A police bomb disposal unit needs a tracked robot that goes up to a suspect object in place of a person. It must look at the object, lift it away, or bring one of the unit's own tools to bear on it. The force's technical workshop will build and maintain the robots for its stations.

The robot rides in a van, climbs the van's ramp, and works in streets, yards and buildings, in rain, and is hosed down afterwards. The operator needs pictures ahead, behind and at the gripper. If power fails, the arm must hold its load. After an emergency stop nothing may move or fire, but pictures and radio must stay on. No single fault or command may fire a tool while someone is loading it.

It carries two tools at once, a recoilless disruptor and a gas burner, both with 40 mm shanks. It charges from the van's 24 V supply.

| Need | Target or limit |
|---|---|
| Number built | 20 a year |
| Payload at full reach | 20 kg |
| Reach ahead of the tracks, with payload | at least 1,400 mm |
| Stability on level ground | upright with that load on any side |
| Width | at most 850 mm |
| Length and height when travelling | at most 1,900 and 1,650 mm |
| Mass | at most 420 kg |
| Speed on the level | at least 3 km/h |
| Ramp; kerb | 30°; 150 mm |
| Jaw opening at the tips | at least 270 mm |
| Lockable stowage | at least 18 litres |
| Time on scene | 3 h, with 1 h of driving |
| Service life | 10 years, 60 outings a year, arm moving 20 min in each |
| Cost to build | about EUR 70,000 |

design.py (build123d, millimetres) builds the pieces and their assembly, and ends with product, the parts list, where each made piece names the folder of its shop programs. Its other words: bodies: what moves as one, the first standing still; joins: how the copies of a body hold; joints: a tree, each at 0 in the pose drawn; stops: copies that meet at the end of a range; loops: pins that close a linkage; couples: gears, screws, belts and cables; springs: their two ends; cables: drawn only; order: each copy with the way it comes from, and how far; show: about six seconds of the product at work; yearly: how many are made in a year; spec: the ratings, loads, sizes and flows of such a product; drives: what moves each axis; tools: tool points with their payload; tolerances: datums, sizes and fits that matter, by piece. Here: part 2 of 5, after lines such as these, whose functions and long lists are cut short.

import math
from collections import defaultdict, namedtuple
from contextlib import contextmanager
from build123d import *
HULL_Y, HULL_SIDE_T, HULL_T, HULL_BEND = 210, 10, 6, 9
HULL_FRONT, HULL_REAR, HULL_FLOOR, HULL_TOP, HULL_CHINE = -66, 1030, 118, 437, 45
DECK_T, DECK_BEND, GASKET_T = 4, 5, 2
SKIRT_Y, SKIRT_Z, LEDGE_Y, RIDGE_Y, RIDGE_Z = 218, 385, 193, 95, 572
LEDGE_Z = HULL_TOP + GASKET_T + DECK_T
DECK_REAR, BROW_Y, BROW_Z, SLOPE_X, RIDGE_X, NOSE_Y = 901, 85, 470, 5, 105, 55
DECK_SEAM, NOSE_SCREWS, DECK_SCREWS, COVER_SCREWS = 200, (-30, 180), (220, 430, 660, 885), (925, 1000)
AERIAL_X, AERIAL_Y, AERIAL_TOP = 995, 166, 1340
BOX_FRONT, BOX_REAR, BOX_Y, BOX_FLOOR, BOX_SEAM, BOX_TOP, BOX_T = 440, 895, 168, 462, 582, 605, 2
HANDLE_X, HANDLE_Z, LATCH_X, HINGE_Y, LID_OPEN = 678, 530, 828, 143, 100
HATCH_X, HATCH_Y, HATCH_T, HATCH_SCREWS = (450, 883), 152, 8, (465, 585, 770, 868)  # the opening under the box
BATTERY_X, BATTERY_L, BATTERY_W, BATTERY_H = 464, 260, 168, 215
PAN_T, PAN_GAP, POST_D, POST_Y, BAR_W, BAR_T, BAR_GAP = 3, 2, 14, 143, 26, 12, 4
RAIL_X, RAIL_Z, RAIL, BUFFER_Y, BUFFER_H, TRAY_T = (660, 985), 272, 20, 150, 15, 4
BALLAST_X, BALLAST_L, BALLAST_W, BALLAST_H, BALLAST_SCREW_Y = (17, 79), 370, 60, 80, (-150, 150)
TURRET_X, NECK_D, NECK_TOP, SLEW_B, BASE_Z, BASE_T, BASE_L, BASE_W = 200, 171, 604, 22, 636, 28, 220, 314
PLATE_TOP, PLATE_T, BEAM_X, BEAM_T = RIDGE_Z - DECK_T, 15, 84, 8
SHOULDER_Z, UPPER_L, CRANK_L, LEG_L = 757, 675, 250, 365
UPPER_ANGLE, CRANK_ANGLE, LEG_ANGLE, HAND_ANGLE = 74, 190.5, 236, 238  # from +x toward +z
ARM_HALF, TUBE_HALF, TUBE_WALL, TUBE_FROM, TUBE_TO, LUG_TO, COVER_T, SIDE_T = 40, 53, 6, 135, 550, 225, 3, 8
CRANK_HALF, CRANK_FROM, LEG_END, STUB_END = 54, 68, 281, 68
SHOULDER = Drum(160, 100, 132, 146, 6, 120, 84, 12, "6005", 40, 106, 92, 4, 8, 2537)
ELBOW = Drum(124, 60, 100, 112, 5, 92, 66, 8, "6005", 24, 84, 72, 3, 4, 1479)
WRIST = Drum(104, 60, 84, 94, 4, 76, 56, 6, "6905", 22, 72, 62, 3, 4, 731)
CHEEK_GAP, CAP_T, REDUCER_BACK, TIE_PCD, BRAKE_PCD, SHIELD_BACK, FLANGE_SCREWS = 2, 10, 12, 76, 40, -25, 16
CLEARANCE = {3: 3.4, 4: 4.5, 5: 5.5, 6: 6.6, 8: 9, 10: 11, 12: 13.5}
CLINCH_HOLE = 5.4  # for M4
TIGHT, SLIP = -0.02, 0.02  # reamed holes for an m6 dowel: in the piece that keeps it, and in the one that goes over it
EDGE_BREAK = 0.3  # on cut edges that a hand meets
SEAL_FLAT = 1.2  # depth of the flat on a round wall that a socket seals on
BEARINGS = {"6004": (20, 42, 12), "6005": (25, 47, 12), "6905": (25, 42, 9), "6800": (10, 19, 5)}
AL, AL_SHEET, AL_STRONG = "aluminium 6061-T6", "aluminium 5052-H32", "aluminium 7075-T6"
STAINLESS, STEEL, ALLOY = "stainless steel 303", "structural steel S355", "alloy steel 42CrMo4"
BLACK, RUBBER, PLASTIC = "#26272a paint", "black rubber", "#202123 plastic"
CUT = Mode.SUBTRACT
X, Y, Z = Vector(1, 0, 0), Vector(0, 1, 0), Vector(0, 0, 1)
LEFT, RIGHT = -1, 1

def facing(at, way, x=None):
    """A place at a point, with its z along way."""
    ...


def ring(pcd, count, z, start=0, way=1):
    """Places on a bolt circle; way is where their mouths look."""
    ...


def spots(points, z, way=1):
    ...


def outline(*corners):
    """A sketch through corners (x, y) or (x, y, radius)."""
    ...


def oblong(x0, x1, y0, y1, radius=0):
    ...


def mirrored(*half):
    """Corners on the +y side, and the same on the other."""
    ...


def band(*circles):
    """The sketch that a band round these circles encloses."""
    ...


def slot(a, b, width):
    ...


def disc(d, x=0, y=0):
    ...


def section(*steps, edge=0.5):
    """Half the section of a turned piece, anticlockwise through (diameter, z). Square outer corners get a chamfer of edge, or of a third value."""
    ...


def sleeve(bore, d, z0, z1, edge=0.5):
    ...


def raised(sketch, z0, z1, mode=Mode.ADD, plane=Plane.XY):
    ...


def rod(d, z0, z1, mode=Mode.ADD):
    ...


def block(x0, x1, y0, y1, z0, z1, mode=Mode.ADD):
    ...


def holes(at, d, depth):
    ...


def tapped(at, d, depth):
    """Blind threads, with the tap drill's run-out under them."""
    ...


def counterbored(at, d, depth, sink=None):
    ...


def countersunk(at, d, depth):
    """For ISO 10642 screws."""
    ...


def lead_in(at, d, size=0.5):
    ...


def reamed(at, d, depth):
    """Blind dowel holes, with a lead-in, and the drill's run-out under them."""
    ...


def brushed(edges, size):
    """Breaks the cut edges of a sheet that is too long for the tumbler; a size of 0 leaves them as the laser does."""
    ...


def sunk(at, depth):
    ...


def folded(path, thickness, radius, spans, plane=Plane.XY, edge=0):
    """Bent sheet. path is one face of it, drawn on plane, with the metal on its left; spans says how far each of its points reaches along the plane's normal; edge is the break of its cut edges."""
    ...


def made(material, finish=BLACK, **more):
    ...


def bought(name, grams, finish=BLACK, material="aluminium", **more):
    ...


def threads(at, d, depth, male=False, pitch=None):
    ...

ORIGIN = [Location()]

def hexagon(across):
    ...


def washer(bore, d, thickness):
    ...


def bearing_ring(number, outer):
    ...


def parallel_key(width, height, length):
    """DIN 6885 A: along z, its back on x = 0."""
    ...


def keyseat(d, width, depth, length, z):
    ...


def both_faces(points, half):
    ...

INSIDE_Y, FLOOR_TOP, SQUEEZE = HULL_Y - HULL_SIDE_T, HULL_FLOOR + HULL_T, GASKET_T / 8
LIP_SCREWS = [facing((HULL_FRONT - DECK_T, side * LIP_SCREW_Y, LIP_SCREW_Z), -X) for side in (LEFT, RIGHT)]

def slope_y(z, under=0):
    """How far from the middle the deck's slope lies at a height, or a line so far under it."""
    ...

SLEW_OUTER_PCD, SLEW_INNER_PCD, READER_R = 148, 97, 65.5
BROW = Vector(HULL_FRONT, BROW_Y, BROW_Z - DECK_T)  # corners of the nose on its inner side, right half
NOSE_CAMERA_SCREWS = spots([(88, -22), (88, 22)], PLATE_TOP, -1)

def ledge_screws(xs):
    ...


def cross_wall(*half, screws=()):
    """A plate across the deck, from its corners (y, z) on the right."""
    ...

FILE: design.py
@made(AL_SHEET)
def make_front_plate():
    """It laps over the hull's front."""
    return cross_wall((SKIRT_Y, SKIRT_Z), (SKIRT_Y, LEDGE_Z, DECK_BEND + DECK_T), (LEDGE_Y, LEDGE_Z), (BROW_Y, BROW.Z), screws=LIP_SCREWS)  # the sealant in the lap is left out


HATCH_TOP, WALL_X = BOX_FLOOR - GASKET_T, BOX_FRONT - 9
HATCH, BOX_SCREWS = oblong(*HATCH_X, -HATCH_Y, HATCH_Y, 4), [(x, side * (HATCH_Y + 6)) for x in HATCH_SCREWS for side in (LEFT, RIGHT)]


@made(AL_SHEET)
def make_hatch_frame(edge=EDGE_BREAK):
    half = slope_y(HATCH_TOP, DECK_T)
    with BuildPart() as frame:  # the box shuts it; batteries, fuses and drivers are changed through it
        raised(oblong(WALL_X, DECK_REAR, -half, half) - HATCH, HATCH_TOP - HATCH_T, HATCH_TOP)
        brushed([e for e in frame.faces().filter_by(Axis.Z).edges() if abs(e.center().Y) < half - 1], edge)  # its sides are welded
        holes(spots(BOX_SCREWS, HATCH_TOP), 5, HATCH_T)
    return frame.part


@made("rubber EPDM", RUBBER)
def make_hatch_gasket():
    with BuildPart() as gasket:  # the box's screws squeeze it by a fifth
        raised(oblong(BOX_FRONT, BOX_REAR, 2 * BOX_T - BOX_Y, BOX_Y - 2 * BOX_T, 3) - HATCH, HATCH_TOP - SQUEEZE, BOX_FLOOR + SQUEEZE)
        holes(spots(BOX_SCREWS, BOX_FLOOR + 1), CLEARANCE[5], GASKET_T + 2)
    return gasket.part


@made(AL_SHEET)
def make_deck_front_wall():
    return cross_wall((slope_y(HATCH_TOP, DECK_T), HATCH_TOP), (slope_y(PLATE_TOP, DECK_T), PLATE_TOP, DECK_BEND + 1))


@made(AL_SHEET)
def make_deck_rear_wall():
    ledge, top = LEDGE_Z - DECK_T, HATCH_TOP - HATCH_T
    return cross_wall((INSIDE_Y - 1, ledge - 9), (INSIDE_Y - 1, ledge), (slope_y(ledge, DECK_T), ledge), (slope_y(top, DECK_T), top))


@made("foam", RUBBER)
def make_cover_seal():
    with BuildPart() as strip:  # closed cells; the rear cover's edge squeezes it by a third
        raised(oblong(0.5 - INSIDE_Y, INSIDE_Y - 0.5, LEDGE_Z - 10, LEDGE_Z + 1), 0, 1.5 * GASKET_T)
    return strip.part


AERIALS = spots([(AERIAL_X, side * AERIAL_Y) for side in (LEFT, RIGHT)], LEDGE_Z)


@made(AL_SHEET)
def make_rear_cover(edge=EDGE_BREAK):
    back, bend = HULL_REAR + 1 + DECK_T, DECK_BEND + DECK_T
    with BuildPart() as cover:  # the hull's air breathes up under its rear skirt
        add(folded([(SKIRT_Y, SKIRT_Z), (SKIRT_Y, LEDGE_Z), (-SKIRT_Y, LEDGE_Z), (-SKIRT_Y, SKIRT_Z)], DECK_T, DECK_BEND, (DECK_REAR + GASKET_T, back - bend), Plane.YZ, edge))
        add(folded([(back, SKIRT_Z), (back, LEDGE_Z), (DECK_REAR + GASKET_T, LEDGE_Z)], DECK_T, DECK_BEND, (bend - SKIRT_Y, SKIRT_Y - bend), Plane.XZ, edge))
        countersunk(ledge_screws(COVER_SCREWS), 4, DECK_T)
        holes(AERIALS, 16.3, DECK_T)
    return cover.part


# ---- Tool box. Its fittings' frames: x along the wall, y up, z outward.

def on_box_side(side, x, z):
    return facing((x, side * BOX_Y, z), Y * side, X * -side)


def on_box_front(side):
    return facing((BOX_FRONT, side * HINGE_Y, BOX_SEAM + 0.5), -X, -Y)


HANDLE_SCREWS = [(x, 38) for x in (-68, -23, 23, 68)] + [(x, -38) for x in (-68, -23, 23, 68)] + [(-70, 0), (70, 0)]
LATCH_SCREWS, KEEPER_SCREWS, HINGE_SCREWS, LEAF_Y, FLAP_Y = [(-18, -38), (18, -38)], [(-19, 11), (19, 11)], (-12, 12), -26, 11
BOX_LOCK, CAM_AT, CAM_T, CAM_L, CAM_R = facing((BOX_REAR, -140, 520), X, Y), -18, 3, 30, 6.5


def on_both_sides(x, z, points):
    return [on_box_side(side, x, z) * p for side in (LEFT, RIGHT) for p in spots(points, 0)]


def on_both_hinges(y):
    return [on_box_front(side) * Pos(x, y, 0) for side in (LEFT, RIGHT) for x in HINGE_SCREWS]


BODY_NUTS = on_both_sides(HANDLE_X, HANDLE_Z, HANDLE_SCREWS) + on_both_sides(LATCH_X, BOX_SEAM, LATCH_SCREWS)
FRONT_NUTS, LID_NUTS = on_both_hinges(LEAF_Y), on_both_sides(LATCH_X, BOX_SEAM, KEEPER_SCREWS) + on_both_hinges(FLAP_Y)


@made(AL_SHEET)
def make_box_body(edge=EDGE_BREAK):
    with BuildPart() as box:
        add(folded([(-BOX_Y, BOX_SEAM), (-BOX_Y, BOX_FLOOR), (BOX_Y, BOX_FLOOR), (BOX_Y, BOX_SEAM)], BOX_T, BOX_T, (BOX_FRONT + BOX_T, BOX_REAR - BOX_T), Plane.YZ))
        brushed(box.edges().filter_by(Axis.X).group_by(Axis.Z)[-1], edge)
        raised(oblong(HANDLE_X - 60, HANDLE_X + 60, HANDLE_Z - 31, HANDLE_Z + 31, 6), -BOX_Y, BOX_Y, CUT, Plane.XZ)
        holes(BODY_NUTS, CLINCH_HOLE, BOX_T)
        holes(spots(BOX_SCREWS, BOX_FLOOR + BOX_T), CLEARANCE[5], BOX_T)
    return box.part


def box_end():
    raised(outline((-BOX_Y, BOX_SEAM), (-BOX_Y, BOX_FLOOR, 2 * BOX_T), (BOX_Y, BOX_FLOOR, 2 * BOX_T), (BOX_Y, BOX_SEAM)), 0, BOX_T)


@made(AL_SHEET)
def make_box_front(edge=EDGE_BREAK):
    with BuildPart() as end:
        box_end()
        brushed(end.edges().group_by(Axis.Z)[0], edge)
        holes(spots([tuple(place.position)[1:] for place in FRONT_NUTS], BOX_T), CLINCH_HOLE, BOX_T)
    return end.part


@made(AL_SHEET)
def make_box_back(edge=EDGE_BREAK):
    with BuildPart() as end:
        box_end()
        brushed(end.edges().group_by(Axis.Z)[-1], edge)
        holes(spots([tuple(BOX_LOCK.position)[1:]], BOX_T), 12.3, BOX_T)
    return end.part


@made(AL_SHEET)
def make_box_lid(edge=EDGE_BREAK):
    rim, bend = BOX_SEAM + 1, 2 * BOX_T
    with BuildPart() as lid:  # its four corners are welded shut and dressed, which is left out
        add(folded([(BOX_Y, rim), (BOX_Y, BOX_TOP), (-BOX_Y, BOX_TOP), (-BOX_Y, rim)], BOX_T, BOX_T, (BOX_FRONT + bend, BOX_REAR - bend), Plane.YZ, edge))
        add(folded([(BOX_REAR, rim), (BOX_REAR, BOX_TOP), (BOX_FRONT, BOX_TOP), (BOX_FRONT, rim)], BOX_T, BOX_T, (bend - BOX_Y, BOX_Y - bend), Plane.XZ, edge))
        holes(LID_NUTS, CLINCH_HOLE, BOX_T)
    return lid.part


@bought("recessed case handle 155 x 90, sprung bail", 260, material="steel")
def make_box_handle():
    with BuildPart() as handle:
        raised(oblong(-77.5, 77.5, -45, 45, 8), 0, 2)
        raised(oblong(-59.5, 59.5, -30.5, 30.5, 6), -12, 0)
        raised(oblong(-58, 58, -29, 29, 5), -10.5, 2, CUT)
        block(-40, 40, 12, 29, -10.5, 0)
        raised(oblong(-53, 53, -23, 24, 9) - oblong(-46, 46, -16, 17, 3), -7, 0)
        with Locations(facing((0, -19.5, -3), X)):
            rod(13, -40, 40)
        holes(spots(HANDLE_SCREWS, 2), CLEARANCE[4], 2)
    return handle.part


HINGE, HINGE_OUT = "stop hinge 40 x 55, opens 100 degrees", 7
ON_HINGE_PIN = facing((0, 0, HINGE_OUT), X)


@bought(HINGE, 38, material="steel")
def make_hinge_leaf():
    with BuildPart() as leaf:
        raised(oblong(-20, 20, -35, -1, 3), 0, 2)
        for x in (-20, 7.2):
            block(x, x + 12.8, -8, -1, 0, HINGE_OUT)
            with Locations(ON_HINGE_PIN):
                rod(9.6, x, x + 12.8)
        with Locations(ON_HINGE_PIN):
            rod(4, -20, 20)
        with Locations(Pos(0, 0, HINGE_OUT) * Rot(LID_OPEN, 0, 0)):
            block(-7, 7, 5, 9, 0, 6)  # the stop
        block(-7, 7, -9, -5.2, 0, HINGE_OUT + 5.5)
        holes(spots([(x, LEAF_Y) for x in HINGE_SCREWS], 2), CLEARANCE[4], 2)
    return leaf.part


@bought(HINGE, 14, material="steel")
def make_hinge_flap():
    with BuildPart() as flap:
        raised(oblong(-20, 20, 5.2, 18, 3), 0, 2)
        block(-7, 7, 0, 9, 2, HINGE_OUT)
        with Locations(ON_HINGE_PIN):
            rod(9.6, -7, 7)
            rod(4.1, -7, 7, CUT)
        holes(spots([(x, FLAP_Y) for x in HINGE_SCREWS], 2), CLEARANCE[4], 2)
    return flap.part


LATCH, LATCH_PIN = "butterfly latch 50 x 60 with keeper", (0, -28, 7)


@bought(LATCH, 35, material="steel")
def make_latch_base():
    with BuildPart() as base:
        raised(band((-18, -38, 7), (18, -38, 7), (0, -22, 14)), 0, 2)
        for x in (-15, 12.2):
            block(x, x + 2.8, -32, -24, 0, 11)
        with Locations(facing(LATCH_PIN, X)):
            rod(3, -15, 15)
        holes(spots(LATCH_SCREWS, 2), CLEARANCE[4], 2)
    return base.part


@bought(LATCH, 30, material="steel")
def make_latch_hasp():
    with BuildPart() as hasp:
        raised(oblong(-12, 12, -28, 17, 2), 5.5, 8.5)
        block(-8.2, 8.2, 4, 12, 5, 9, CUT)
        with Locations(facing(LATCH_PIN, X)):
            rod(8, -12, 12)
            rod(3.1, -12, 12, CUT)
        with Locations((0, -12)):
            rod(9, 8.5, 12)
        raised(band((0, -12, 6), (-10, -27, 4), (10, -27, 4)), 12, 14)  # the wing that draws it tight
    return hasp.part


@bought(LATCH, 12, material="steel")
def make_latch_keeper():
    with BuildPart() as keeper:
        raised(oblong(-24, 24, 4, 18, 3), 0, 2)
        block(-8, 8, 7, 12, 2, 8.5)
        holes(spots(KEEPER_SCREWS, 2), CLEARANCE[4], 2)
    return keeper.part


LOCK = "cam lock M12 with key, a quarter turn, stopped at both ends"


@bought(LOCK, 35, "stainless steel", "stainless steel", threads=threads(ORIGIN, 12, 14, True))
def make_box_lock():
    with BuildPart() as lock:
        revolve(section((8.05, CAM_AT + CAM_T + 0.1), (12, CAM_AT + CAM_T + 0.1), (12, 0), (24, 0), (24, 6), (16, 8), (8.05, 8)), Axis.Z)
    return lock.part


@bought(LOCK, 25, "stainless steel", "stainless steel", threads=threads([facing((0, 0, CAM_AT), -Z)], 4, 7))
def make_box_key():
    with BuildPart() as plug:
        revolve(section((0, CAM_AT + CAM_T), (8, CAM_AT + CAM_T, 0), (8, 8.05), (16, 8.05), (16, 18), (0, 18)), Axis.Z)
        raised(oblong(-3, 3, -3, 3, 1), CAM_AT, CAM_AT + CAM_T)
        raised(disc(22, 0, 27), -1.2, 1.2, plane=Plane.YZ)
        holes([facing((0, 0, CAM_AT), -Z)], 4, 7)
    return plug.part


@bought("flat cam 30 x 3 for a cam lock, square hole 6", 11, "zinc steel", "steel")
def make_lock_cam():
    with BuildPart() as cam:
        raised(slot((0, 0), (0, CAM_L), 2 * CAM_R) - oblong(-3, 3, -3, 3, 1), CAM_AT, CAM_AT + CAM_T)
    return cam.part


@made(AL_SHEET)
def make_lock_striker():
    lock, top = BOX_LOCK.position, BOX_TOP - BOX_T
    leg, foot = lock.X + CAM_AT - 6, lock.Z - CAM_R - 0.5
    with BuildPart() as striker:  # it hangs from the lid, and the cam turns over its foot
        add(folded([(leg + 11, foot), (leg, foot), (leg, top), (leg - 35, top)], 3, 3, (-lock.Y - CAM_L - 10, -lock.Y - 14), Plane.XZ))
    return striker.part


@bought("self-adhesive lip seal 14 x 3, made up as a frame 451 x 332", 70, RUBBER, "rubber EPDM")
def make_lid_seal():
    rim = lambda inset: oblong(BOX_FRONT + inset, BOX_REAR - inset, inset - BOX_Y, BOX_Y - inset)
    with BuildPart() as seal:  # it stands up behind the seam, and its bead presses on the lid's wall
        raised(rim(BOX_T) - rim(BOX_T + 3), BOX_SEAM - 8, BOX_SEAM + 6)
        raised(rim(BOX_T - 0.5) - rim(BOX_T + 1), BOX_SEAM + 2, BOX_SEAM + 5)
    return seal.part


@bought("bonded seal M5, 5.7 x 10 x 1, nitrile", 0.4, "zinc steel", "steel")
def make_sealing_washer():
    return washer(5.7, 10, 1)


# ---- Lamps, cameras, aerials and switches

def round_fitting(d, height, thread, length, window):
    with BuildPart() as case:
        revolve(section((0, -length), (thread, -length), (thread, 0), (d, 0), (d, height, 1), (window, height), (window, height - 3), (0, height - 3)), Axis.Z)
    return case.part


def lens(d, height):
    with BuildPart() as glass:
        revolve(section((0, height - 3), (d, height - 3), (d, height), (d / 2, height + 1.5), (0, height + 2), edge=0), Axis.Z)
    return glass.part


HEAD_LAMP, TAIL_LAMP, HULL_CAMERA = "LED head lamp 12 V 9 W, 56 mm, M20", "LED tail lamp 12 V 1 W, red, M16", "driving camera 12 V 2 W, IP67, M16"


@bought(HEAD_LAMP, 90, threads=threads(ORIGIN, 20, 22, True, 1.5))
def make_head_lamp():
    return round_fitting(58, 6, 20, 22, 48)


@bought(HEAD_LAMP, 8, "#c9ccd0 plastic", "PC")
def make_head_lamp_lens():
    return lens(48, 6)


@bought(TAIL_LAMP, 25, threads=threads(ORIGIN, 16, 18, True, 1.5))
def make_tail_lamp():
    return round_fitting(34, 8, 16, 18, 29)


@bought(TAIL_LAMP, 4, "#c0281e plastic", "PC")
def make_tail_lamp_lens():
    return lens(29, 8)


@bought(HULL_CAMERA, 45, threads=threads(ORIGIN, 16, 30, True, 1.5))
def make_hull_camera():
    return round_fitting(32, 5, 16, 30, 25)


@bought(HULL_CAMERA, 3, "#8b949c plastic", "glass")
def make_hull_camera_lens():
    return lens(25, 5)


@bought("charging socket 24 V 20 A, M20, with cap", 40, PLASTIC, "PA6", threads=threads(ORIGIN, 20, 25, True, 1.5))
def make_charge_socket():
    return round_fitting(32, 14, 20, 25, 20)


@bought("battery vent M16 with flame arrester and hose nipple", 15, PLASTIC, "PA6", threads=threads(ORIGIN, 16, 12, True, 1.5))
def make_battery_vent():
    with BuildPart() as vent:
        revolve(section((4, -24), (6, -24), (6, -12), (16, -12), (16, 0), (24, 0), (24, 10, 1), (4, 10)), Axis.Z)
    return vent.part


@bought("glass-fibre whip aerial, N bulkhead base M16, 50 ohm", 260, PLASTIC, "glass fibre", threads=threads(ORIGIN, 16, 16, True, 2))
def make_aerial():
    top = AERIAL_TOP - LEDGE_Z
    with BuildPart() as whip:
        revolve(section((0, -16), (16, -16), (16, 0), (26, 0), (26, 4), (16, 4), (16, 35), (21, 35), (21, 62), (16, 66), (16, top - 16), (20, top - 16), (20, top, 2), (0, top)), Axis.Z)
    return whip.part


def panel_head(d, height):
    with BuildPart() as head:
        revolve(section((0, -HULL_T - 10), (22, -HULL_T - 10), (22, 0), (30, 0), (30, 10), (20, 10), (20, height - 12), (d, height - 12), (d, height, 3), (0, height)), Axis.Z)
    return head.part


def panel_block(size, depth):
    with BuildPart() as contacts:
        raised(oblong(-size / 2, size / 2, -size / 2, size / 2, 4), -HULL_T - depth, -HULL_T)
        rod(22, -HULL_T - 10, -HULL_T, CUT)
    return contacts.part


STOP, MAIN_SWITCH = "emergency stop button 22 mm, two break contacts, 24 V 6 A", "battery isolator 22 mm, 24 V, one pole of 300 A and one of 25 A"
KEY_SWITCH = "key switch 22 mm, two make contacts, 24 V 6 A, key comes out only when off"
PANEL_THREAD = [Pos(0, 0, -HULL_T)]


@bought(STOP, 40, "#c0281e plastic", "PA6", threads=threads(PANEL_THREAD, 22, 10, True, 1))
def make_stop_button():
    return panel_head(40, 30)


@bought(STOP, 40, PLASTIC, "PA6", threads=threads(PANEL_THREAD, 22, 10, False, 1))
def make_stop_contacts():
    return panel_block(34, 40)


@bought(KEY_SWITCH, 45, "nickel", "zinc", threads=threads(PANEL_THREAD, 22, 10, True, 1))
def make_arming_key():
    return panel_head(26, 24)


@bought(KEY_SWITCH, 40, PLASTIC, "PA6", threads=threads(PANEL_THREAD, 22, 10, False, 1))
def make_arming_contacts():
    return panel_block(34, 40)


@bought(MAIN_SWITCH, 60, PLASTIC, "PA6", threads=threads(PANEL_THREAD, 22, 10, True, 1))
def make_isolator_knob():
    return panel_head(34, 26)


@bought(MAIN_SWITCH, 220, PLASTIC, "PA6", threads=threads(PANEL_THREAD, 22, 10, False, 1))
def make_isolator():
    return panel_block(56, 45)


NOSE_CAMERA, NOSE_TILT, NOSE_DIP = "tilting zoom camera with lamp, 12 V 12 W, IP67, with its worm gear motor, all motors on separate terminals, 24 V 0.5 A", (-28, 572), 24
NOSE_HEAD = Pos(NOSE_TILT[0], 0, NOSE_TILT[1]) * Rot(0, -NOSE_DIP, 0)


@bought(NOSE_CAMERA, 650, threads=threads(sunk(NOSE_CAMERA_SCREWS, DECK_T), 5, 10))
def make_nose_camera_base():
    with BuildPart() as base:
        raised(oblong(40, 108, -46, 46, 14), RIDGE_Z, RIDGE_Z + 38)
        for side in (LEFT, RIGHT):
            raised(band((*NOSE_TILT, 30), (60, RIDGE_Z + 19, 18)), 35 * side, 48 * side, plane=Plane.XZ)
        with Locations(facing((NOSE_TILT[0], 0, NOSE_TILT[1]), Y)):
            rod(16, -35, 35)
        holes(sunk(NOSE_CAMERA_SCREWS, DECK_T), 5, 10)
    return base.part


@bought(NOSE_CAMERA, 550)
def make_nose_camera_head():
    with BuildPart() as head:
        raised(outline((-58, -32, 8), (20, -36, 20), (44, -8, 20), (38, 36, 22), (-30, 42, 60), (-66, 32, 6), (-58, 22)), -34.5, 34.5, plane=Plane.XZ)
        fillet(head.faces().sort_by(Axis.Y)[0].edges() + head.faces().sort_by(Axis.Y)[-1].edges(), 4)
        raised(oblong(-24, 24, -12, 18, 6), -70, -55, CUT, Plane.YZ)
        raised(oblong(-16, 16, -25, -17, 3), -70, -55, CUT, Plane.YZ)
        with Locations(facing((0, 0, 0), Y)):
            rod(16.1, -35, 35, CUT)
    return head.part


@bought(NOSE_CAMERA, 10, "#59636b plastic", "glass")
def make_nose_camera_window():
    with BuildPart() as glass:
        raised(oblong(-23.5, 23.5, -11.5, 17.5, 6), -57, -55, plane=Plane.YZ)
    return glass.part


# ---- Batteries and electronics

BATTERY_Z = FLOOR_TOP + PAN_T
BAR_Z = BATTERY_Z + BATTERY_H + BAR_GAP
TERMINALS, GAS_NIPPLE = [(x, -45) for x in (-100, 100)], (120, 0)


@bought("AGM battery 12 V 85 Ah, 260 x 168 x 215, M8 terminals, carrying strap, central gas outlet", 26500, "#55585c plastic", "ABS")
def make_battery():
    with BuildPart() as battery:
        raised(oblong(-BATTERY_L / 2, BATTERY_L / 2, -BATTERY_W / 2, BATTERY_W / 2, 6), 0, BATTERY_H)
        chamfer(battery.edges().group_by(Axis.Z)[0], 4)
        with Locations(*TERMINALS):
            rod(18, BATTERY_H, BATTERY_H + 10)
        with Locations(GAS_NIPPLE):
            rod(6, BATTERY_H, BATTERY_H + 10)
        raised(oblong(-80, 80, BATTERY_H - 20, BATTERY_H + 24, 14) - oblong(-76, 76, BATTERY_H - 20, BATTERY_H + 20, 10), -12, 12, plane=Plane.XZ)
    return battery.part


@made(AL_SHEET, "aluminium")
def make_battery_tray():
    x, y, bend = BATTERY_W + PAN_GAP + PAN_T, BATTERY_L / 2 + PAN_GAP + PAN_T, 2 * PAN_T + 1
    with BuildPart() as tray:
        add(folded([(-y, 24), (-y, 0), (y, 0), (y, 24)], PAN_T, PAN_T + 1, (bend - x, x - bend), Plane.YZ))
        add(folded([(-x, 24), (-x, 0), (x, 0), (x, 24)], PAN_T, PAN_T + 1, (bend - y, y - bend), Plane.XZ))
    return tray.part


@made("foam", RUBBER)
def make_battery_liner():
    with BuildPart() as strip:  # closed cells; squeezed by a third, it takes up the batteries' tolerance, and is small, so that they lift out
        raised(oblong(-25, 25, -6, 6), 0, 1.5 * PAN_GAP)
    return strip.part


@made(AL, "aluminium")
def make_battery_post():
    length = BAR_Z - FLOOR_TOP
    with BuildPart() as post:
        rod(POST_D, 0, length)
        tapped(spots([(0, 0)], length) + spots([(0, 0)], 0, -1), 6, 16)
    return post.part


@made(STEEL)
def make_ballast_bar():
    with BuildPart() as bar:  # keeps the robot upright with a load held out over the back
        block(-BALLAST_W / 2, BALLAST_W / 2, -BALLAST_L / 2, BALLAST_L / 2, 0, BALLAST_H)
        tapped(spots([(0, y) for y in BALLAST_SCREW_Y], 0, -1), 6, 16)
    return bar.part


BAR_SCREWS = spots([(0, -POST_Y), (0, POST_Y)], BAR_T)


@made(AL_SHEET, "aluminium")
def make_battery_bar():
    with BuildPart() as bar:
        raised(oblong(-BAR_W / 2, BAR_W / 2, -POST_Y - 8, POST_Y + 8, 8), 0, BAR_T)
        holes(BAR_SCREWS, CLEARANCE[6], BAR_T)
    return bar.part


@made("foam", RUBBER)
def make_battery_pad():
    with BuildPart() as pad:  # closed cells; the bar squeezes it by a third
        raised(oblong(1 - BAR_W / 2, BAR_W / 2 - 1, 10 - BATTERY_L / 2, BATTERY_L / 2 - 10, 3), -1.5 * BAR_GAP, 0)
    return pad.part


@made(AL, "aluminium")
def make_tray_rail():
    with BuildPart() as rail:
        block(-RAIL / 2, RAIL / 2, -INSIDE_Y + 0.1, INSIDE_Y - 0.1, -RAIL / 2, RAIL / 2)
        tapped([facing((0, side * (INSIDE_Y - 0.1), 0), Y * side) for side in (LEFT, RIGHT)], 8, 17)
        holes(spots([(0, -BUFFER_Y), (0, BUFFER_Y)], RAIL / 2), 6, RAIL)
    return rail.part


@bought("rubber buffer 20 x 15, M6 stud and M6 thread", 18, RUBBER, "rubber NR", threads=threads(ORIGIN, 6, 16, True) + threads([Pos(0, 0, BUFFER_H)], 6, 8))
def make_tray_buffer():
    with BuildPart() as buffer:
        revolve(section((0, -16), (6, -16), (6, 0), (20, 0), (20, BUFFER_H), (6, BUFFER_H), (6, BUFFER_H - 8), (0, BUFFER_H - 8)), Axis.Z)
    return buffer.part


TRAY_Z = RAIL_Z + RAIL / 2 + BUFFER_H
MODULES = {"Track driver": (130, 76, 40), "Controller": (130, 90, 36), "Radio": (84, 56, 22), "Contactor": (56, 48, 58), "Main fuse": (70, 26, 28), "Fuse block": (56, 50, 30),
           "Safety relay": (56, 40, 18), "Precharge unit": (40, 36, 18), "Firing unit": (56, 40, 18), "Tilt sensor": (40, 30, 14)}
ON_TRAY = [("Track driver", 745, -118), ("Track driver", 745, 118), ("Controller", 726, -22), ("Radio", 905, -135), ("Radio", 905, -68),
           ("Contactor", 880, 130), ("Main fuse", 900, 78), ("Fuse block", 775, 52), ("Safety relay", 690, 52), ("Precharge unit", 954, 126)]
BOARD_AT, BOARD_L, BOARD_W, BOARD_T, STANDOFF_H = (878, 12), 120, 80, 1.6, 10
BOARD_PLUGS = {"J1": (40, 30), "J2": (40, -30), "J3": (20, 30), "J4": (-35, -30), "J5": (20, -30), "J6": (-35, 30), "J7": (-15, 30)}
BOARD_HOLES = [(x * (BOARD_L / 2 - 5), y * (BOARD_W / 2 - 5)) for x in (-1, 0, 1) for y in (-1, 1)]


def ears(name):
    return [(way * (MODULES[name][0] / 2 + 6), 0) for way in (-1, 1)]


def module(name):
    """A closed unit with two mounting ears, cooling ribs and a plain oblong socket on top."""
    length, width, height = MODULES[name]
    with BuildPart() as unit:
        raised(oblong(-length / 2 - 12, length / 2 + 12, -width / 2, width / 2, 4), 0, 3)
        raised(oblong(-length / 2, length / 2, -width / 2, width / 2, 3), 3, height)
        with Locations((-length / 4, 0)), GridLocations(1, 7, 1, int(width / 7) - 1):
            block(-length / 4, length / 5, -1.5, 1.5, height - 4, height, CUT)
        block(length / 4 - 7, length / 4 + 7, -width / 2 + 5, width / 2 - 5, height, height + 6)
        block(length / 4 - 5, length / 4 + 5, -width / 2 + 7, width / 2 - 7, height + 2, height + 6, CUT)
        holes(spots(ears(name), 3), CLEARANCE[4], 3)
    return unit.part


@bought("brushless servo driver 24 V, 70 A, 140 A peak, CAN, brake output, safe torque off", 620, "#3d5a80 paint")
def make_track_driver():
    return module("Track driver")


@bought("robot controller 12 V 15 W, CAN, Ethernet, video encoder", 520, "aluminium")
def make_controller():
    return module("Controller")


@bought("radio module 12 V 10 W, data or video link", 180, "aluminium")
def make_radio():
    return module("Radio")


@bought("contactor 300 A with mirror contact, coil 24 V 6 W", 380, PLASTIC, "PA6")
def make_contactor():
    return module("Contactor")


@bought("fuse holder with slow 250 A fuse, 32 V", 90, PLASTIC, "PA6")
def make_main_fuse():
    return module("Main fuse")


@bought("fuse block 32 V with two feeds, eight blade fuses of 3 to 25 A, and a minus bar 300 A", 210, PLASTIC, "PA6")
def make_fuse_block():
    return module("Fuse block")


@bought("safety relay 24 V, two channels, with reset and contactor feedback, three make contacts of 6 A", 120, "#d9b310 plastic", "PA6")
def make_safety_relay():
    return module("Safety relay")


@bought("precharge unit 24 V, 20 A relay and 1.5 ohm 25 W resistor, with rail voltage output and a time-out of 0.3 s", 70, "aluminium")
def make_precharge_unit():
    return module("Precharge unit")


@bought("firing unit 24 V 2 A, two isolated capacitor channels, armed and fired in two steps by CAN, outputs shorted when off, potted", 110, "#c0281e paint")
def make_firing_unit():
    return module("Firing unit")


@bought("tilt sensor 12 V 0.5 W, two axes, CAN, potted", 40, "aluminium")
def make_tilt_sensor():
    return module("Tilt sensor")


BUFFERS = [(x, y) for x in RAIL_X for y in (-BUFFER_Y, BUFFER_Y)]


@made(AL_SHEET, "aluminium")
def make_electronics_tray():
    with BuildPart() as tray:
        add(folded([(-180, 24), (-180, 0), (180, 0), (180, 24)], TRAY_T, TRAY_T + 1, (RAIL_X[0] - 14, RAIL_X[1] + 14), Plane.YZ))
        holes(spots(BUFFERS, TRAY_T), CLEARANCE[6], TRAY_T)
        holes(spots([(x + dx, y + dy) for name, x, y in ON_TRAY for dx, dy in ears(name)], TRAY_T), 4, TRAY_T)
        holes(spots([(BOARD_AT[0] + x, BOARD_AT[1] + y) for x, y in BOARD_HOLES], TRAY_T), 3, TRAY_T)
    return tray.part


@bought("hexagon standoff M3 x 10, male and female", 2, "brass", "brass", threads=threads(ORIGIN, 3, 6, True) + threads([Pos(0, 0, STANDOFF_H)], 3, 7))
def make_board_standoff():
    with BuildPart() as standoff:
        raised(hexagon(5.5), 0, STANDOFF_H)
        rod(3, -6, 0)
        holes([Pos(0, 0, STANDOFF_H)], 3, 7)
    return standoff.part

@made("FR4", "green")
def make_power_board():
    with BuildPart() as board:
        raised(oblong(-BOARD_L / 2, BOARD_L / 2, -BOARD_W / 2, BOARD_W / 2), 0, BOARD_T)
        holes(spots(BOARD_HOLES, BOARD_T), 3.2, BOARD_T)
    return board.part


# ---- The drive of turret, shoulder, elbow and wrist: one motor cartridge on three sizes of reducer

MOTOR = "frameless torque motor 70 x 10, bore 40, 0.75 N m, Hall sensors, 24 V winding"
BRAKE = "power-off holding brake 0.5 N m, 24 V 6 W, keyed hub 6"
TIE_SCREWS, BRAKE_SCREWS = ring(TIE_PCD, 4, SHIELD_BACK, 45, -1), ring(BRAKE_PCD, 3, SHIELD_BACK, 60, -1)
INPUT_KEY, BRAKE_KEY, HALL_BOARD, LEAD_HOLE = 21, -29.5, -17.5, (29.5, 0)
DRIVER_PCD, DRIVER_T, DRIVER_GAP = 58, 14, 9
DRIVER_SCREWS = ring(DRIVER_PCD, 2, SHIELD_BACK, 90, -1)
ROTOR_SEAT = BEARINGS["6800"][1] + 0.02  # G7: the front bearing is bonded in, the rear one slides against a wave spring


@bought(MOTOR, 195, "copper", "laminated steel and copper")
def make_motor_stator():
    with BuildPart() as stator:
        revolve(section((53.6, -15), (66, -15, 1.5), (66, -10), (70, -10), (70, 0), (66, 0), (66, 5, 1.5), (53.6, 5), (53.6, 0), (51, 0), (51, -10), (53.6, -10), edge=0), Axis.Z)
        revolve(sleeve(56, 63, HALL_BOARD, -15, 0), Axis.Z)
    return stator.part


@bought(MOTOR, 72, "nickel", "steel with neodymium magnets")
def make_motor_rotor():
    with BuildPart() as rotor:
        revolve(sleeve(40, 49.8, -12, 2), Axis.Z)
        with PolarLocations(24.9, 20):
            block(-2, 2, -0.25, 0.25, -12, 2, CUT)
    return rotor.part


@made(AL, "aluminium")
def make_motor_housing():
    with BuildPart() as housing:  # the stator is bonded in 70 H7 + 0.05
        revolve(section((70.05, -20), (82, -20), (82, REDUCER_BACK), (39.97, REDUCER_BACK), (39.97, 14), (16, 14), (16, 11), (ROTOR_SEAT, 11), (ROTOR_SEAT, 6), (67.5, 6), (67.5, 0, 0), (70.05, 0)), Axis.Z)
        holes(ring(TIE_PCD, 4, REDUCER_BACK, 45), CLEARANCE[3], 32)
    return housing.part


@made("steel C45", "steel")
def make_end_shield():
    with BuildPart() as shield:  # the brake's disc rubs on its back
        revolve(section((14, SHIELD_BACK, 0.2), (82, SHIELD_BACK), (82, -20), (70, -20), (70, -18), (ROTOR_SEAT, -18), (ROTOR_SEAT, -24), (14, -24, 0.2)), Axis.Z)
        holes(TIE_SCREWS, CLEARANCE[3], 5)
        holes(BRAKE_SCREWS + DRIVER_SCREWS, 3, 7)
        holes(spots([LEAD_HOLE], SHIELD_BACK, -1), 6.6, 7)
    return shield.part


@made("steel C45", "steel")
def make_rotor_shaft():
    with BuildPart() as shaft:
        revolve(section((0, -35), (5.99, -35), (5.99, -23.5), (10, -23.5), (10, -18), (12.5, -18), (12.5, -12), (39.97, -12), (39.97, 2), (44, 2), (44, 4),
                        (12.5, 4), (12.5, 6), (10, 6), (10, 13), (7.99, 13), (7.99, 28), (0, 28), edge=0.3), Axis.Z)
        keyseat(8, 2, 1.2, 8, INPUT_KEY)
        keyseat(6, 2, 1.2, 8, BRAKE_KEY)
    return shaft.part


@bought("wave spring 18.6 x 15.3 for a 19 mm ball bearing, 1.9 high, 25 N at 1", 0.2, "steel", "spring steel")
def make_wave_spring():
    return washer(15.3, 18.6, 1)


@bought("parallel key DIN 6885 A 2 x 2 x 8", 0.3, "steel", "steel")
def make_rotor_key():
    return parallel_key(2, 2, 8)


@bought(BRAKE, 177, "zinc steel", "steel")
def make_brake_body():
    with BuildPart() as body:
        revolve(sleeve(11.5, 46, SHIELD_BACK - 25, SHIELD_BACK - 4), Axis.Z)
        with Locations(*BRAKE_SCREWS):
            rod(5, 0, 5)
            rod(3.2, 0, 25, CUT)
    return body.part


@bought(BRAKE, 13, "#303030 plastic", "steel with linings")
def make_brake_disc():
    with BuildPart() as rotor:
        rod(33, SHIELD_BACK - 3.95, SHIELD_BACK - 0.05)
        rod(10.5, SHIELD_BACK - 9, SHIELD_BACK - 1)
        rod(6, SHIELD_BACK - 9, SHIELD_BACK, CUT)
        block(0, 4, -1, 1, SHIELD_BACK - 9, SHIELD_BACK, CUT)
    return rotor.part


@bought("ring servo driver 69 x 47, 24 V, phases 20 A and 40 A peak, supply held to 14 A, CAN, brake output, encoder input, potted", 60, "#3d5a80 paint")
def make_joint_driver():
    with BuildPart() as driver:  # it lies round the brake, and the end shield cools it
        revolve(sleeve(47, 69, SHIELD_BACK - DRIVER_T, SHIELD_BACK), Axis.Z)
        block(0, 35, -DRIVER_GAP, DRIVER_GAP, SHIELD_BACK - DRIVER_T, SHIELD_BACK, CUT)
        holes(sunk(DRIVER_SCREWS, -DRIVER_T), CLEARANCE[3], DRIVER_T)
    return driver.part


def flange_screws(j):
    return ring(j.pcd, FLANGE_SCREWS, j.half, 180 / FLANGE_SCREWS)


def output_screws(j):
    return ring(j.output_pcd, 8, j.half + CHEEK_GAP, 22.5)


def cheek_seat(j):
    """N7 for the trunnion's bearing."""
    return round(BEARINGS[j.bearing][1] - 0.03, 2)


TIE_THREADS, DRIVE_PIN = ring(TIE_PCD, 4, REDUCER_BACK, 45, -1), 15


def reducer_case(j):
    floor = j.half - 22.1
    with BuildPart() as case:
        revolve(section((40, REDUCER_BACK), (j.body - 0.04, REDUCER_BACK), (j.body - 0.04, ARM_HALF), (j.d, ARM_HALF), (j.d, j.half), (j.output + 0.1, j.half), (j.output + 0.1, floor),
                        (20.1, floor), (20.1, 30), (30.1, 30), (30.1, 24), (20.1, 24), (20.1, 14.5), (40, 14.5)), Axis.Z)
        rod(j.output + 4.1, j.half - 16.05, j.half - 7.95, CUT)
        counterbored(flange_screws(j), j.screw, j.half - ARM_HALF)
        holes(TIE_THREADS, 3, 10)
    return case.part


def reducer_output(j, dowels=()):
    face, pilot = j.half + CHEEK_GAP, cheek_seat(j) - 0.03
    with BuildPart() as output:
        revolve(section((0, j.half - 22), (j.output, j.half - 22), (j.output, face), (pilot, face), (pilot, face + 3), (0, face + 3)), Axis.Z)
        rod(j.output + 4, j.half - 16, j.half - 8)  # its bearing
        holes(output_screws(j), j.output_screw, 20)
        if dowels:
            holes(dowels, 10.1, DRIVE_PIN)  # the turret shaft's pins slide here, greased
            lead_in(dowels, 10.1)
    return output.part


def reducer_input(j):
    with BuildPart() as pinion:
        revolve(section((8, 15), (20, 15), (20, 24.05), (30, 24.05), (30, 29.95), (20, 29.95), (20, j.half - 22.2), (0, j.half - 22.2), (0, 30), (8, 30)), Axis.Z)
        block(0, 5, -1, 1, 15, 30, CUT)
    return pinion.part


def reducer(j, torque):
    return f"two-stage cycloidal reducer {j.d}, {j.ratio} to 1, {torque} N m in short-time duty, with slip clutch, crossed roller output bearing and lip seal"


SHOULDER_TORQUE, ELBOW_TORQUE, WRIST_TORQUE = 1200, 600, 300  # the reducers are built to order for the drums and rated for some hundred hours, not the 6000 of a factory robot; the motor gives more through each


@bought(reducer(SHOULDER, SHOULDER_TORQUE), 7200, material="steel", threads=threads(TIE_THREADS, 3, 10))
def make_shoulder_reducer():
    return reducer_case(SHOULDER)


@bought(reducer(SHOULDER, SHOULDER_TORQUE), 1900, "steel", "steel", threads=threads(output_screws(SHOULDER), SHOULDER.output_screw, 20))
def make_shoulder_reducer_output():
    return reducer_output(SHOULDER)


@bought(reducer(SHOULDER, SHOULDER_TORQUE), 140, "steel", "steel")
def make_shoulder_reducer_input():
    return reducer_input(SHOULDER)


@bought(reducer(ELBOW, ELBOW_TORQUE), 2100, material="steel", threads=threads(TIE_THREADS, 3, 10))
def make_elbow_reducer():
    return reducer_case(ELBOW)


@bought(reducer(ELBOW, ELBOW_TORQUE), 1050, "steel", "steel", threads=threads(output_screws(ELBOW), ELBOW.output_screw, 20))
def make_elbow_reducer_output():
    return reducer_output(ELBOW, ring(ELBOW.output_pcd, 4, ELBOW.half + CHEEK_GAP))


@bought(reducer(ELBOW, ELBOW_TORQUE), 50, "steel", "steel")
def make_elbow_reducer_input():
    return reducer_input(ELBOW)


@bought(reducer(WRIST, WRIST_TORQUE), 1400, material="steel", threads=threads(TIE_THREADS, 3, 10))
def make_wrist_reducer():
    return reducer_case(WRIST)


@bought(reducer(WRIST, WRIST_TORQUE), 700, "steel", "steel", threads=threads(output_screws(WRIST), WRIST.output_screw, 20))
def make_wrist_reducer_output():
    return reducer_output(WRIST)


@bought(reducer(WRIST, WRIST_TORQUE), 50, "steel", "steel")
def make_wrist_reducer_input():
    return reducer_input(WRIST)


@bought("absolute magnetic encoder 18 x 16 without bearing, 14 bit, 5 V, potted", 10, "aluminium")
def make_joint_encoder():
    with BuildPart() as case:
        revolve(section((0, -16), (17.95, -16), (17.95, 0), (5, 0), (5, -9), (0, -9)), Axis.Z)
    return case.part


MAGNET_IN = 7  # the pin reaches so far past the trunnion's end, into the cap


@bought("encoder magnet in a 4 mm pin", 2, "steel", "stainless steel")
def make_encoder_magnet():
    with BuildPart() as pin:
        revolve(sleeve(0, 3.95, -8, MAGNET_IN, 0.3), Axis.Z)
    return pin.part


# ---- Drums: a milled hub between the reducer's flange and a turned cover

WRIST_BEARING = "deep groove ball bearing 6905 2RS, 25 x 42 x 9, static 4.55 kN"


@bought(WRIST_BEARING, 27, "steel", "bearing steel")
def make_bearing_6905_outer_ring():
    return bearing_ring("6905", outer=True)


@bought(WRIST_BEARING, 15, "steel", "bearing steel")
def make_bearing_6905_inner_ring():
    return bearing_ring("6905", outer=False)


def cover_screws(j):
    return ring(j.pcd, 4, -j.half, 45, -1)


def drum_socket(j):
    return facing((j.d / 2 - SEAL_FLAT, 0, -min(j.half - 10, 72)), X, Y)


def drum_bore(j):
    rod(j.body, -ARM_HALF, ARM_HALF, CUT)
    lead_in(both_faces([(0, 0)], ARM_HALF), j.body, 0.8)
    tapped(sunk(flange_screws(j), j.half - ARM_HALF) + ring(j.pcd, 4, -ARM_HALF, 45, -1), j.screw, 2.5 * j.screw + 2)


def drum_cover(j):
    bore, d, width = BEARINGS[j.bearing]
    face, pilot, floor = -j.half - CHEEK_GAP, j.body - 0.05, 4 - j.half if j.half < 80 else 10 - j.half
    abutment = bore + round(0.28 * (d - bore))
    with BuildPart() as cover:  # O-ring groove for a 2 mm cord
        revolve(section((18, face - width), (bore, face - width), (bore, face), (abutment, face), (abutment, -j.half), (j.d, -j.half), (j.d, -ARM_HALF), (pilot, -ARM_HALF),
                        (pilot, -38, 0), (j.body - 3.2, -38), (j.body - 3.2, -35.35), (pilot, -35.35, 0), (pilot, -33), (j.body - 12, -33), (j.body - 12, floor), (18, floor)), Axis.Z)
        counterbored(cover_screws(j), j.screw, j.half - ARM_HALF)
        block(j.d / 2 - SEAL_FLAT, j.d / 2, -20, 20, -j.half, -ARM_HALF, CUT)
        holes([drum_socket(j)], 12, (j.d - j.body) / 2 + 7)  # M12 x 1.5
    return cover.part


def cap_screws(j, z):
    return ring(j.cap_pcd, j.cap_screws, z)


def joint_cap(j):
    _, d, width = BEARINGS[j.bearing]
    deep = width - j.cheek
    floor = deep + MAGNET_IN + 0.5
    with BuildPart() as cap:  # its spigot holds the bearing's outer ring and carries the encoder's magnet
        revolve(section((0, floor), (4, floor), (4, deep + 1.5), (d - 6, deep + 1.5), (d - 6, deep), (d - 0.1, deep), (d - 0.1, 0), (j.cap, 0), (j.cap, CAP_T, 2), (0, CAP_T)), Axis.Z)
        countersunk(cap_screws(j, CAP_T), j.cap_screw, CAP_T)
        tapped(spots([(0, 0)], CAP_T), 6, 8)
    return cap.part


def cheek_bores(j, inner):
    """The same on both sides of a fork: the left cheek takes the bearing, the right one the reducer's pilot and screws."""
    outer, d = inner + j.cheek, cheek_seat(j)
    rod(d, inner, outer, CUT)
    lead_in(spots([(0, 0)], outer) + spots([(0, 0)], inner, -1), d)
    counterbored(ring(j.output_pcd, 8, outer, 22.5), j.output_screw, j.cheek)
    tapped(cap_screws(j, outer), j.cap_screw, 2.5 * j.cap_screw + 1)


LUG_SCREWS = [(x, y) for x in (TUBE_FROM + 15, TUBE_FROM + 50) for y in (-28, 28)]
CRANK_SCREWS = [(x, y) for x in (CRANK_FROM + 16, CRANK_FROM + 44) for y in (-32, 32)]
LUG_DOWELS, CRANK_DOWELS = [(x, 0) for x in (TUBE_FROM + 15, LUG_TO - 15)], [(CRANK_FROM + 30, y) for y in (-43, 43)]  # dowels carry each joint's torque into the links
SEAT_HALF = ARM_HALF - SIDE_T
STRAP_SCREWS = [facing((x, CRANK_HALF + COVER_T + 5, z), Y) for x in (CRANK_FROM + 16, CRANK_FROM + 50) for z in (-10, 10)]


@made(AL)
def make_shoulder_hub():
    inner = TUBE_HALF - TUBE_WALL - 0.1
    neck = outline((20, -63), (TUBE_FROM, -63), (TUBE_FROM, TUBE_HALF), (TUBE_FROM - 4, TUBE_HALF), (TUBE_FROM - 24, 40, 14), (20, 40))
    lug = mirrored((TUBE_FROM - 1, TUBE_HALF), (TUBE_FROM, TUBE_HALF), (TUBE_FROM, inner - 9, 8.5), (TUBE_FROM + 22, inner - 9, 8.5), (TUBE_FROM + 36, inner), (LUG_TO, inner, 3))
    with BuildPart() as hub:  # the lug is relieved at its root, so that the arm meets the shoulder; waisted at the back, so that the arm can lie down over the base
        raised(rounded_in(neck, disc(SHOULDER.d)), -ARM_HALF, ARM_HALF)
        raised(lug, 0.05 - SEAT_HALF, SEAT_HALF - 0.05)
        drum_bore(SHOULDER)
        tapped(both_faces(LUG_SCREWS, SEAT_HALF - 0.05), 8, 19)
        holes(spots(LUG_DOWELS, SEAT_HALF), 12 + TIGHT, 2 * SEAT_HALF)
    return hub.part


def rounded_in(neck, drum):
    """A neck on a drum, with the cutter's radius where they meet."""
    face = neck.fuse(drum).clean().faces()[0]
    radius = drum.edges()[0].radius
    return face.fillet_2d(11, [v for v in face.vertices() if abs(Vector(v).length - radius) < 1e-3 and abs(v.Y) > 1])


@made(AL)
def make_elbow_hub():
    with BuildPart() as hub:
        raised(rounded_in(oblong(0, CRANK_FROM + 60, -CRANK_HALF, CRANK_HALF), disc(ELBOW.d)), -ARM_HALF, ARM_HALF)
        for side in (LEFT, RIGHT):
            block(CRANK_FROM, CRANK_FROM + 61, -60, 60, side * (ARM_HALF - SIDE_T), side * ARM_HALF, CUT)
        drum_bore(ELBOW)
        tapped(both_faces(CRANK_SCREWS, SEAT_HALF), 8, 14)
        holes(spots(CRANK_DOWELS, SEAT_HALF), 10 + TIGHT, 2 * SEAT_HALF)
        tapped(sunk(STRAP_SCREWS, COVER_T + 5), 4, 10)
    return hub.part


STUB = facing((STUB_END, 0, 0), X, Y)
STUB_SCREWS = ring(42, 6, 0, 0)


@made(AL_STRONG)
def make_wrist_hub():
    with BuildPart() as hub:
        raised(rounded_in(oblong(0, STUB_END, -34, 34), disc(WRIST.d)), -ARM_HALF, ARM_HALF)
        drum_bore(WRIST)
        tapped([STUB * s for s in STUB_SCREWS], 6, 16)
        holes([STUB], 20, 8)
    return hub.part


@made(AL)
def make_shoulder_cover():
    return drum_cover(SHOULDER)


@made(AL)
def make_elbow_cover():
    return drum_cover(ELBOW)


@made(AL)
def make_wrist_cover():
    return drum_cover(WRIST)


@made(AL)
def make_shoulder_cap():
    return joint_cap(SHOULDER)


@made(AL)
def make_elbow_cap():
    return joint_cap(ELBOW)


@made(AL)
def make_wrist_cap():
    return joint_cap(WRIST)


# ---- Turret

SLEW = "bolted crossed roller bearing 80 x 165 x 22, static 50.9 kN, sealed"
TURRET_OUTPUT = PLATE_TOP - ARM_HALF + ELBOW.half + CHEEK_GAP
SLEW_OUTER_SCREWS, SLEW_INNER_SCREWS = ring(SLEW_OUTER_PCD, 10, SLEW_B, 18), ring(SLEW_INNER_PCD, 10, SLEW_B, 18)


@bought(SLEW, 1479, "blackened steel", "bearing steel")
def make_slew_outer_ring():
    with BuildPart() as race:
        revolve(section((124.5, 0), (165, 0, 1), (165, SLEW_B, 1), (124.5, SLEW_B), (124.5, 17), (136.5, 11), (124.5, 5), edge=0), Axis.Z)
        counterbored(SLEW_OUTER_SCREWS, 5, SLEW_B)
    return race.part


@bought(SLEW, 1121, "blackened steel", "bearing steel", threads=threads(SLEW_INNER_SCREWS, 5, SLEW_B))
def make_slew_inner_ring():
    with BuildPart() as race:
        revolve(section((80, 0, 1), (123.5, 0), (123.5, 5), (124.3, 5), (136.3, 11), (124.3, 17), (123.5, 17), (123.5, SLEW_B), (80, SLEW_B, 1), edge=0), Axis.Z)
        holes(SLEW_INNER_SCREWS, 5, SLEW_B)
    return race.part


@made(AL)
def make_turret_neck():
    height, step = NECK_TOP - PLATE_TOP, TURRET_OUTPUT - PLATE_TOP
    with BuildPart() as neck:
        revolve(section((ELBOW.d + 0.1, 0), (NECK_D, 0), (NECK_D, height + 3), (165.03, height + 3), (165.03, height), (138, height), (138, step), (ELBOW.d + 0.1, step)), Axis.Z)
        holes(ring(SLEW_OUTER_PCD, 10, height, 18), CLEARANCE[5], height)
        holes(spots([(READER_R, 0)], step), 4.5, step)
    return neck.part


SHAFT_FLOAT, PIN_SEAT = 1, 15
DRIVE_PINS = ring(ELBOW.output_pcd, 4, SHAFT_FLOAT, 0, -1)


@made(AL)
def make_turret_shaft():
    flange, top, recess = NECK_TOP + SLEW_B - TURRET_OUTPUT, BASE_Z - TURRET_OUTPUT, BEARINGS[ELBOW.bearing][1]
    with BuildPart() as shaft:  # it hangs in the slewing ring alone, clear of the reducer's output, in which its four pins slide and pass only torque
        revolve(section((recess, SHAFT_FLOAT), (79.97, SHAFT_FLOAT), (79.97, flange), (114, flange), (114, top), (44.97, top), (44.97, top + 4), (37, top + 4), (37, 4), (recess, 4)), Axis.Z)
        tapped(ring(ELBOW.output_pcd, 8, top, 22.5), 8, 18)
        reamed(DRIVE_PINS, 10 + TIGHT, PIN_SEAT)
        holes(ring(SLEW_INNER_PCD, 10, top, 18), CLEARANCE[5], top - flange)
    return shaft.part


TURRET_ENCODER = "magnetic encoder ring and reader 102, bore 80, absolute 18 bit, with a turn counter that works without supply"


@bought(TURRET_ENCODER, 150, "steel", "steel")
def make_turret_encoder_ring():
    with BuildPart() as scale_ring:
        revolve(sleeve(80, 102, 2, 10), Axis.Z)
    return scale_ring.part


@bought(TURRET_ENCODER, 12, PLASTIC, "PA6")
def make_turret_encoder_reader():
    with BuildPart() as reader:
        revolve(sleeve(103, 137.9, 0, 10, 0), Axis.Z, 24)
    return reader.part


CHEEK_IN, CHEEK_W, CHEEK_FOOT = SHOULDER.half + CHEEK_GAP, 48, SHOULDER_Z - BASE_Z - BASE_T
FOOT_SCREWS = [facing((x, -CHEEK_FOOT, CHEEK_IN + 11), -Y) for x in (-78, 0, 78)]
FOOT_DOWELS = [facing((x, -CHEEK_FOOT, CHEEK_IN + 11), Y) for x in (-39, 39)]  # they line both cheeks up
FOOT_BOLTS = [facing((x, 9 - CHEEK_FOOT, CHEEK_IN + 36), Y) for x in (-68, 68)]
BASE_SCREWS, SLEW_SCREWS = ring(ELBOW.output_pcd, 8, BASE_T, 22.5), ring(SLEW_INNER_PCD, 10, BASE_T, 18)


def cheek_on_base(side):
    return facing((0, 0, SHOULDER_Z - BASE_Z), Y * side, X * -side)


@made(AL)
def make_turret_base():
    x, y = BASE_L / 2, BASE_W / 2
    with BuildPart() as base:  # the gap at the back lets the arm lie down
        raised(mirrored((-x, y, 3), (x, y, 3), (x, 52, 3), (58, 52, 11)), 0, BASE_T)
        holes(spots([(0, 0)], 0, -1), 45, 5)
        lead_in(spots([(0, 0)], 0, -1), 45)
        counterbored(BASE_SCREWS, 8, BASE_T)
        counterbored(SLEW_SCREWS, 5, BASE_T)
        counterbored([cheek_on_base(RIGHT) * s * Pos(0, 0, BASE_T) for s in FOOT_SCREWS], 10, BASE_T)  # the right cheek takes the torque
        for side in (LEFT, RIGHT):
            tapped(sunk([cheek_on_base(side) * s for s in FOOT_BOLTS], 9), 8, 18)
            holes([cheek_on_base(side) * s for s in FOOT_DOWELS], 10 + TIGHT, BASE_T)
    return base.part


@made(AL)
def make_shoulder_cheek():
    with BuildPart() as cheek:
        raised(band((0, 0, 95), (-100, -CHEEK_FOOT, 0), (100, -CHEEK_FOOT, 0)), CHEEK_IN, CHEEK_IN + CHEEK_W)
        raised(band((0, 0, 85), (-82, 16 - CHEEK_FOOT, 7), (82, 16 - CHEEK_FOOT, 7)), CHEEK_IN + 24, CHEEK_IN + CHEEK_W, CUT)
        rod(142, CHEEK_IN, CHEEK_IN + SHOULDER.cheek)
        cheek_bores(SHOULDER, CHEEK_IN)
        tapped(FOOT_SCREWS, 10, 20)
        reamed([pin * Rot(180, 0, 0) for pin in FOOT_DOWELS], 10 + SLIP, 10)
        holes(FOOT_BOLTS, CLEARANCE[8], 9)
    return cheek.part


# ---- Upper arm and forks

Fork = namedtuple("Fork", "half inner_flare outer_flare end screw screws dowel dowels")
ELBOW_FORK = Fork(TUBE_HALF, (88, 122), (100, 140), 225, 8, [(x, y) for x in (163, 205) for y in (-28, 28)], 12, [(184, -38), (184, 38)])
WRIST_FORK = Fork(46, (56, 86), (60, 100), 155, 6, [(x, y) for x in (118, 144) for y in (-17, 17)], 10, [(131, -26), (131, 26)])
FORK_T = 10


def fork_cheek(j, fork):
    inner, outer, tail = j.half + CHEEK_GAP, j.half + CHEEK_GAP + j.cheek, ARM_HALF + FORK_T
    side_view = outline((-j.d, inner), (fork.inner_flare[0], inner, 11), (fork.inner_flare[1], ARM_HALF), (fork.end + 1, ARM_HALF), (fork.end + 1, tail),
                        (fork.outer_flare[1], tail, 11), (fork.outer_flare[0], outer), (-j.d, outer))
    with BuildPart() as cheek:
        raised(band((0, 0, j.d / 2), (fork.end - 3, 3 - fork.half, 3), (fork.end - 3, fork.half - 3, 3)), ARM_HALF, outer)
        raised(side_view, -j.d, j.d, Mode.INTERSECT, Plane.XZ)
        cheek_bores(j, inner)
        countersunk(spots(fork.screws, tail), fork.screw, FORK_T)
        holes(spots(fork.dowels, tail), fork.dowel + SLIP, FORK_T)
    return cheek.part


@made(AL_STRONG)
def make_elbow_cheek():
    return fork_cheek(ELBOW, ELBOW_FORK)


@made(AL_STRONG)
def make_wrist_cheek():
    return fork_cheek(WRIST, WRIST_FORK)


ARM_TOP_SCREWS, ARM_TOP_DOWELS = [[(UPPER_L - x, y) for x, y in points] for points in (ELBOW_FORK.screws, ELBOW_FORK.dowels)]
ARM_COVER_FROM, ARM_COVER_TO = TUBE_FROM + 1, 515
ARM_COVER_SCREWS = [facing((x, -TUBE_HALF - COVER_T, side * (ARM_HALF - SIDE_T / 2)), -Y) for x in range(165, 500, 45) for side in (LEFT, RIGHT)]
ARM_SOCKET = facing((415, 17, -ARM_HALF), -Z, X)
TILT_SENSOR = facing((358, TUBE_HALF - TUBE_WALL, 0), -Y, X)


@made(AL)
def make_upper_arm():
    solid_from = UPPER_L - ELBOW_FORK.end + 5
    channel = outline((TUBE_FROM - 1, -SEAT_HALF), (solid_from, -SEAT_HALF, 11), (solid_from, SEAT_HALF, 11), (TUBE_FROM - 1, SEAT_HALF))
    with BuildPart() as arm:  # milled all over: its channel fits the shoulder's lug, and its solid end takes the cheeks
        block(TUBE_FROM, TUBE_TO, -TUBE_HALF, TUBE_HALF, -ARM_HALF, ARM_HALF)
        raised(channel, TUBE_WALL - TUBE_HALF, TUBE_HALF, CUT, Plane.XZ)
        holes(both_faces(LUG_SCREWS, ARM_HALF), CLEARANCE[8], SIDE_T)
        holes(both_faces(LUG_DOWELS, ARM_HALF), 12 + SLIP, SIDE_T)
        tapped(both_faces(ARM_TOP_SCREWS, ARM_HALF), 8, 22)
        holes(spots(ARM_TOP_DOWELS, ARM_HALF), ELBOW_FORK.dowel + TIGHT, 2 * ARM_HALF)
        tapped(sunk(ARM_COVER_SCREWS, COVER_T), 3, 6)
        holes([TILT_SENSOR * s for s in spots(ears("Tilt sensor"), 0)], 4, TUBE_WALL)
        holes([ARM_SOCKET], 20, SIDE_T)  # M20 x 1.5
    return arm.part


@made(AL_SHEET)
def make_upper_arm_cover():
    with BuildPart() as cover:
        raised(oblong(ARM_COVER_FROM, ARM_COVER_TO, -ARM_HALF, ARM_HALF, 2), TUBE_HALF, TUBE_HALF + COVER_T, plane=Plane.XZ)
        countersunk(ARM_COVER_SCREWS, 3, COVER_T)
    return cover.part


# ---- Forearm: two cranked plates and two bent covers

LEG = Pos(CRANK_L, 0, 0) * Rot(0, 0, CRANK_ANGLE - LEG_ANGLE)


def on_leg(x, y):
    return tuple((LEG * Pos(x, y, 0)).position)[:2]


BACK = [(CRANK_FROM, CRANK_HALF), (275, CRANK_HALF), on_leg(95, 29), on_leg(LEG_END, 37)]
BELLY = [on_leg(LEG_END, -53), (205, -CRANK_HALF), (CRANK_FROM, -CRANK_HALF)]
LEG_SCREWS, LEG_DOWELS = [[on_leg(LEG_L - x, y) for x, y in points] for points in (WRIST_FORK.screws, WRIST_FORK.dowels)]
STAYS = [(193, 28), on_leg(105, 5)]
LEG_SOCKET = facing((*on_leg(190, -8), -ARM_HALF), -Z, X)
FIRING_UNIT = LEG * Pos(50, -25, SEAT_HALF) * Rot(180, 0, 0)


def along(path, leg, distance, z=0, out=0):
    """A place on a cover's inner face, or so far out from it, at a distance along one of its legs."""
    a, b = Vector(*path[leg]), Vector(*path[leg + 1])
    way = (b - a).normalized()
    return facing(a + way * distance + Z.cross(way) * out + Z * z, Z.cross(way), way)


def edge_screws(path, rows):
    return [along(path, leg, distance, side * (ARM_HALF - SIDE_T / 2), COVER_T) for leg, distance in rows for side in (LEFT, RIGHT)]


BACK_SCREWS = edge_screws(BACK, [(0, 105), (0, 145), (0, 185), (2, 25), (2, 95), (2, 170)])
BELLY_SCREWS = edge_screws(BELLY, [(0, 15), (0, 130), (0, 245), (1, 30), (1, 125)])
DOME = along(BACK, 1, 53, 0, COVER_T)
DOME_SCREWS = ring(52, 4, 0, 45, -1)
FOREARM_BEND = 4
TOOL_X, TOOL_Y, TOOL_Z, TOOL_WAY, TOOL_SCREW = 20, 77, 18, -18, (9, -22)  # the tools' sockets and their block, from the dome's foot
TOOL_PLUGS = [facing((way * TOOL_X, TOOL_Y, TOOL_Z), Z, X * way) for way in (-1, 1)]
TOOL_WAYS, TOOL_SCREWS = [[facing((way * x, ARM_HALF, z), -Y) for way in (-1, 1)] for x, z in ((TOOL_X, TOOL_WAY), TOOL_SCREW)]


def forearm_side():
    tight, wide = FOREARM_BEND, FOREARM_BEND + COVER_T
    raised(outline(BACK[0], (*BACK[1], tight), (*BACK[2], wide), BACK[3], BELLY[0], (*BELLY[1], wide), BELLY[2]), -SIDE_T / 2, SIDE_T / 2)
    tapped([Pos(0, 0, -s.position.Z) * s for s in sunk(BACK_SCREWS + BELLY_SCREWS, COVER_T) if s.position.Z > 0], 3, 8)
    holes(spots(LEG_SCREWS, SIDE_T / 2), CLEARANCE[6], SIDE_T)
    holes(spots(CRANK_DOWELS + LEG_DOWELS, SIDE_T / 2), 10 + SLIP, SIDE_T)
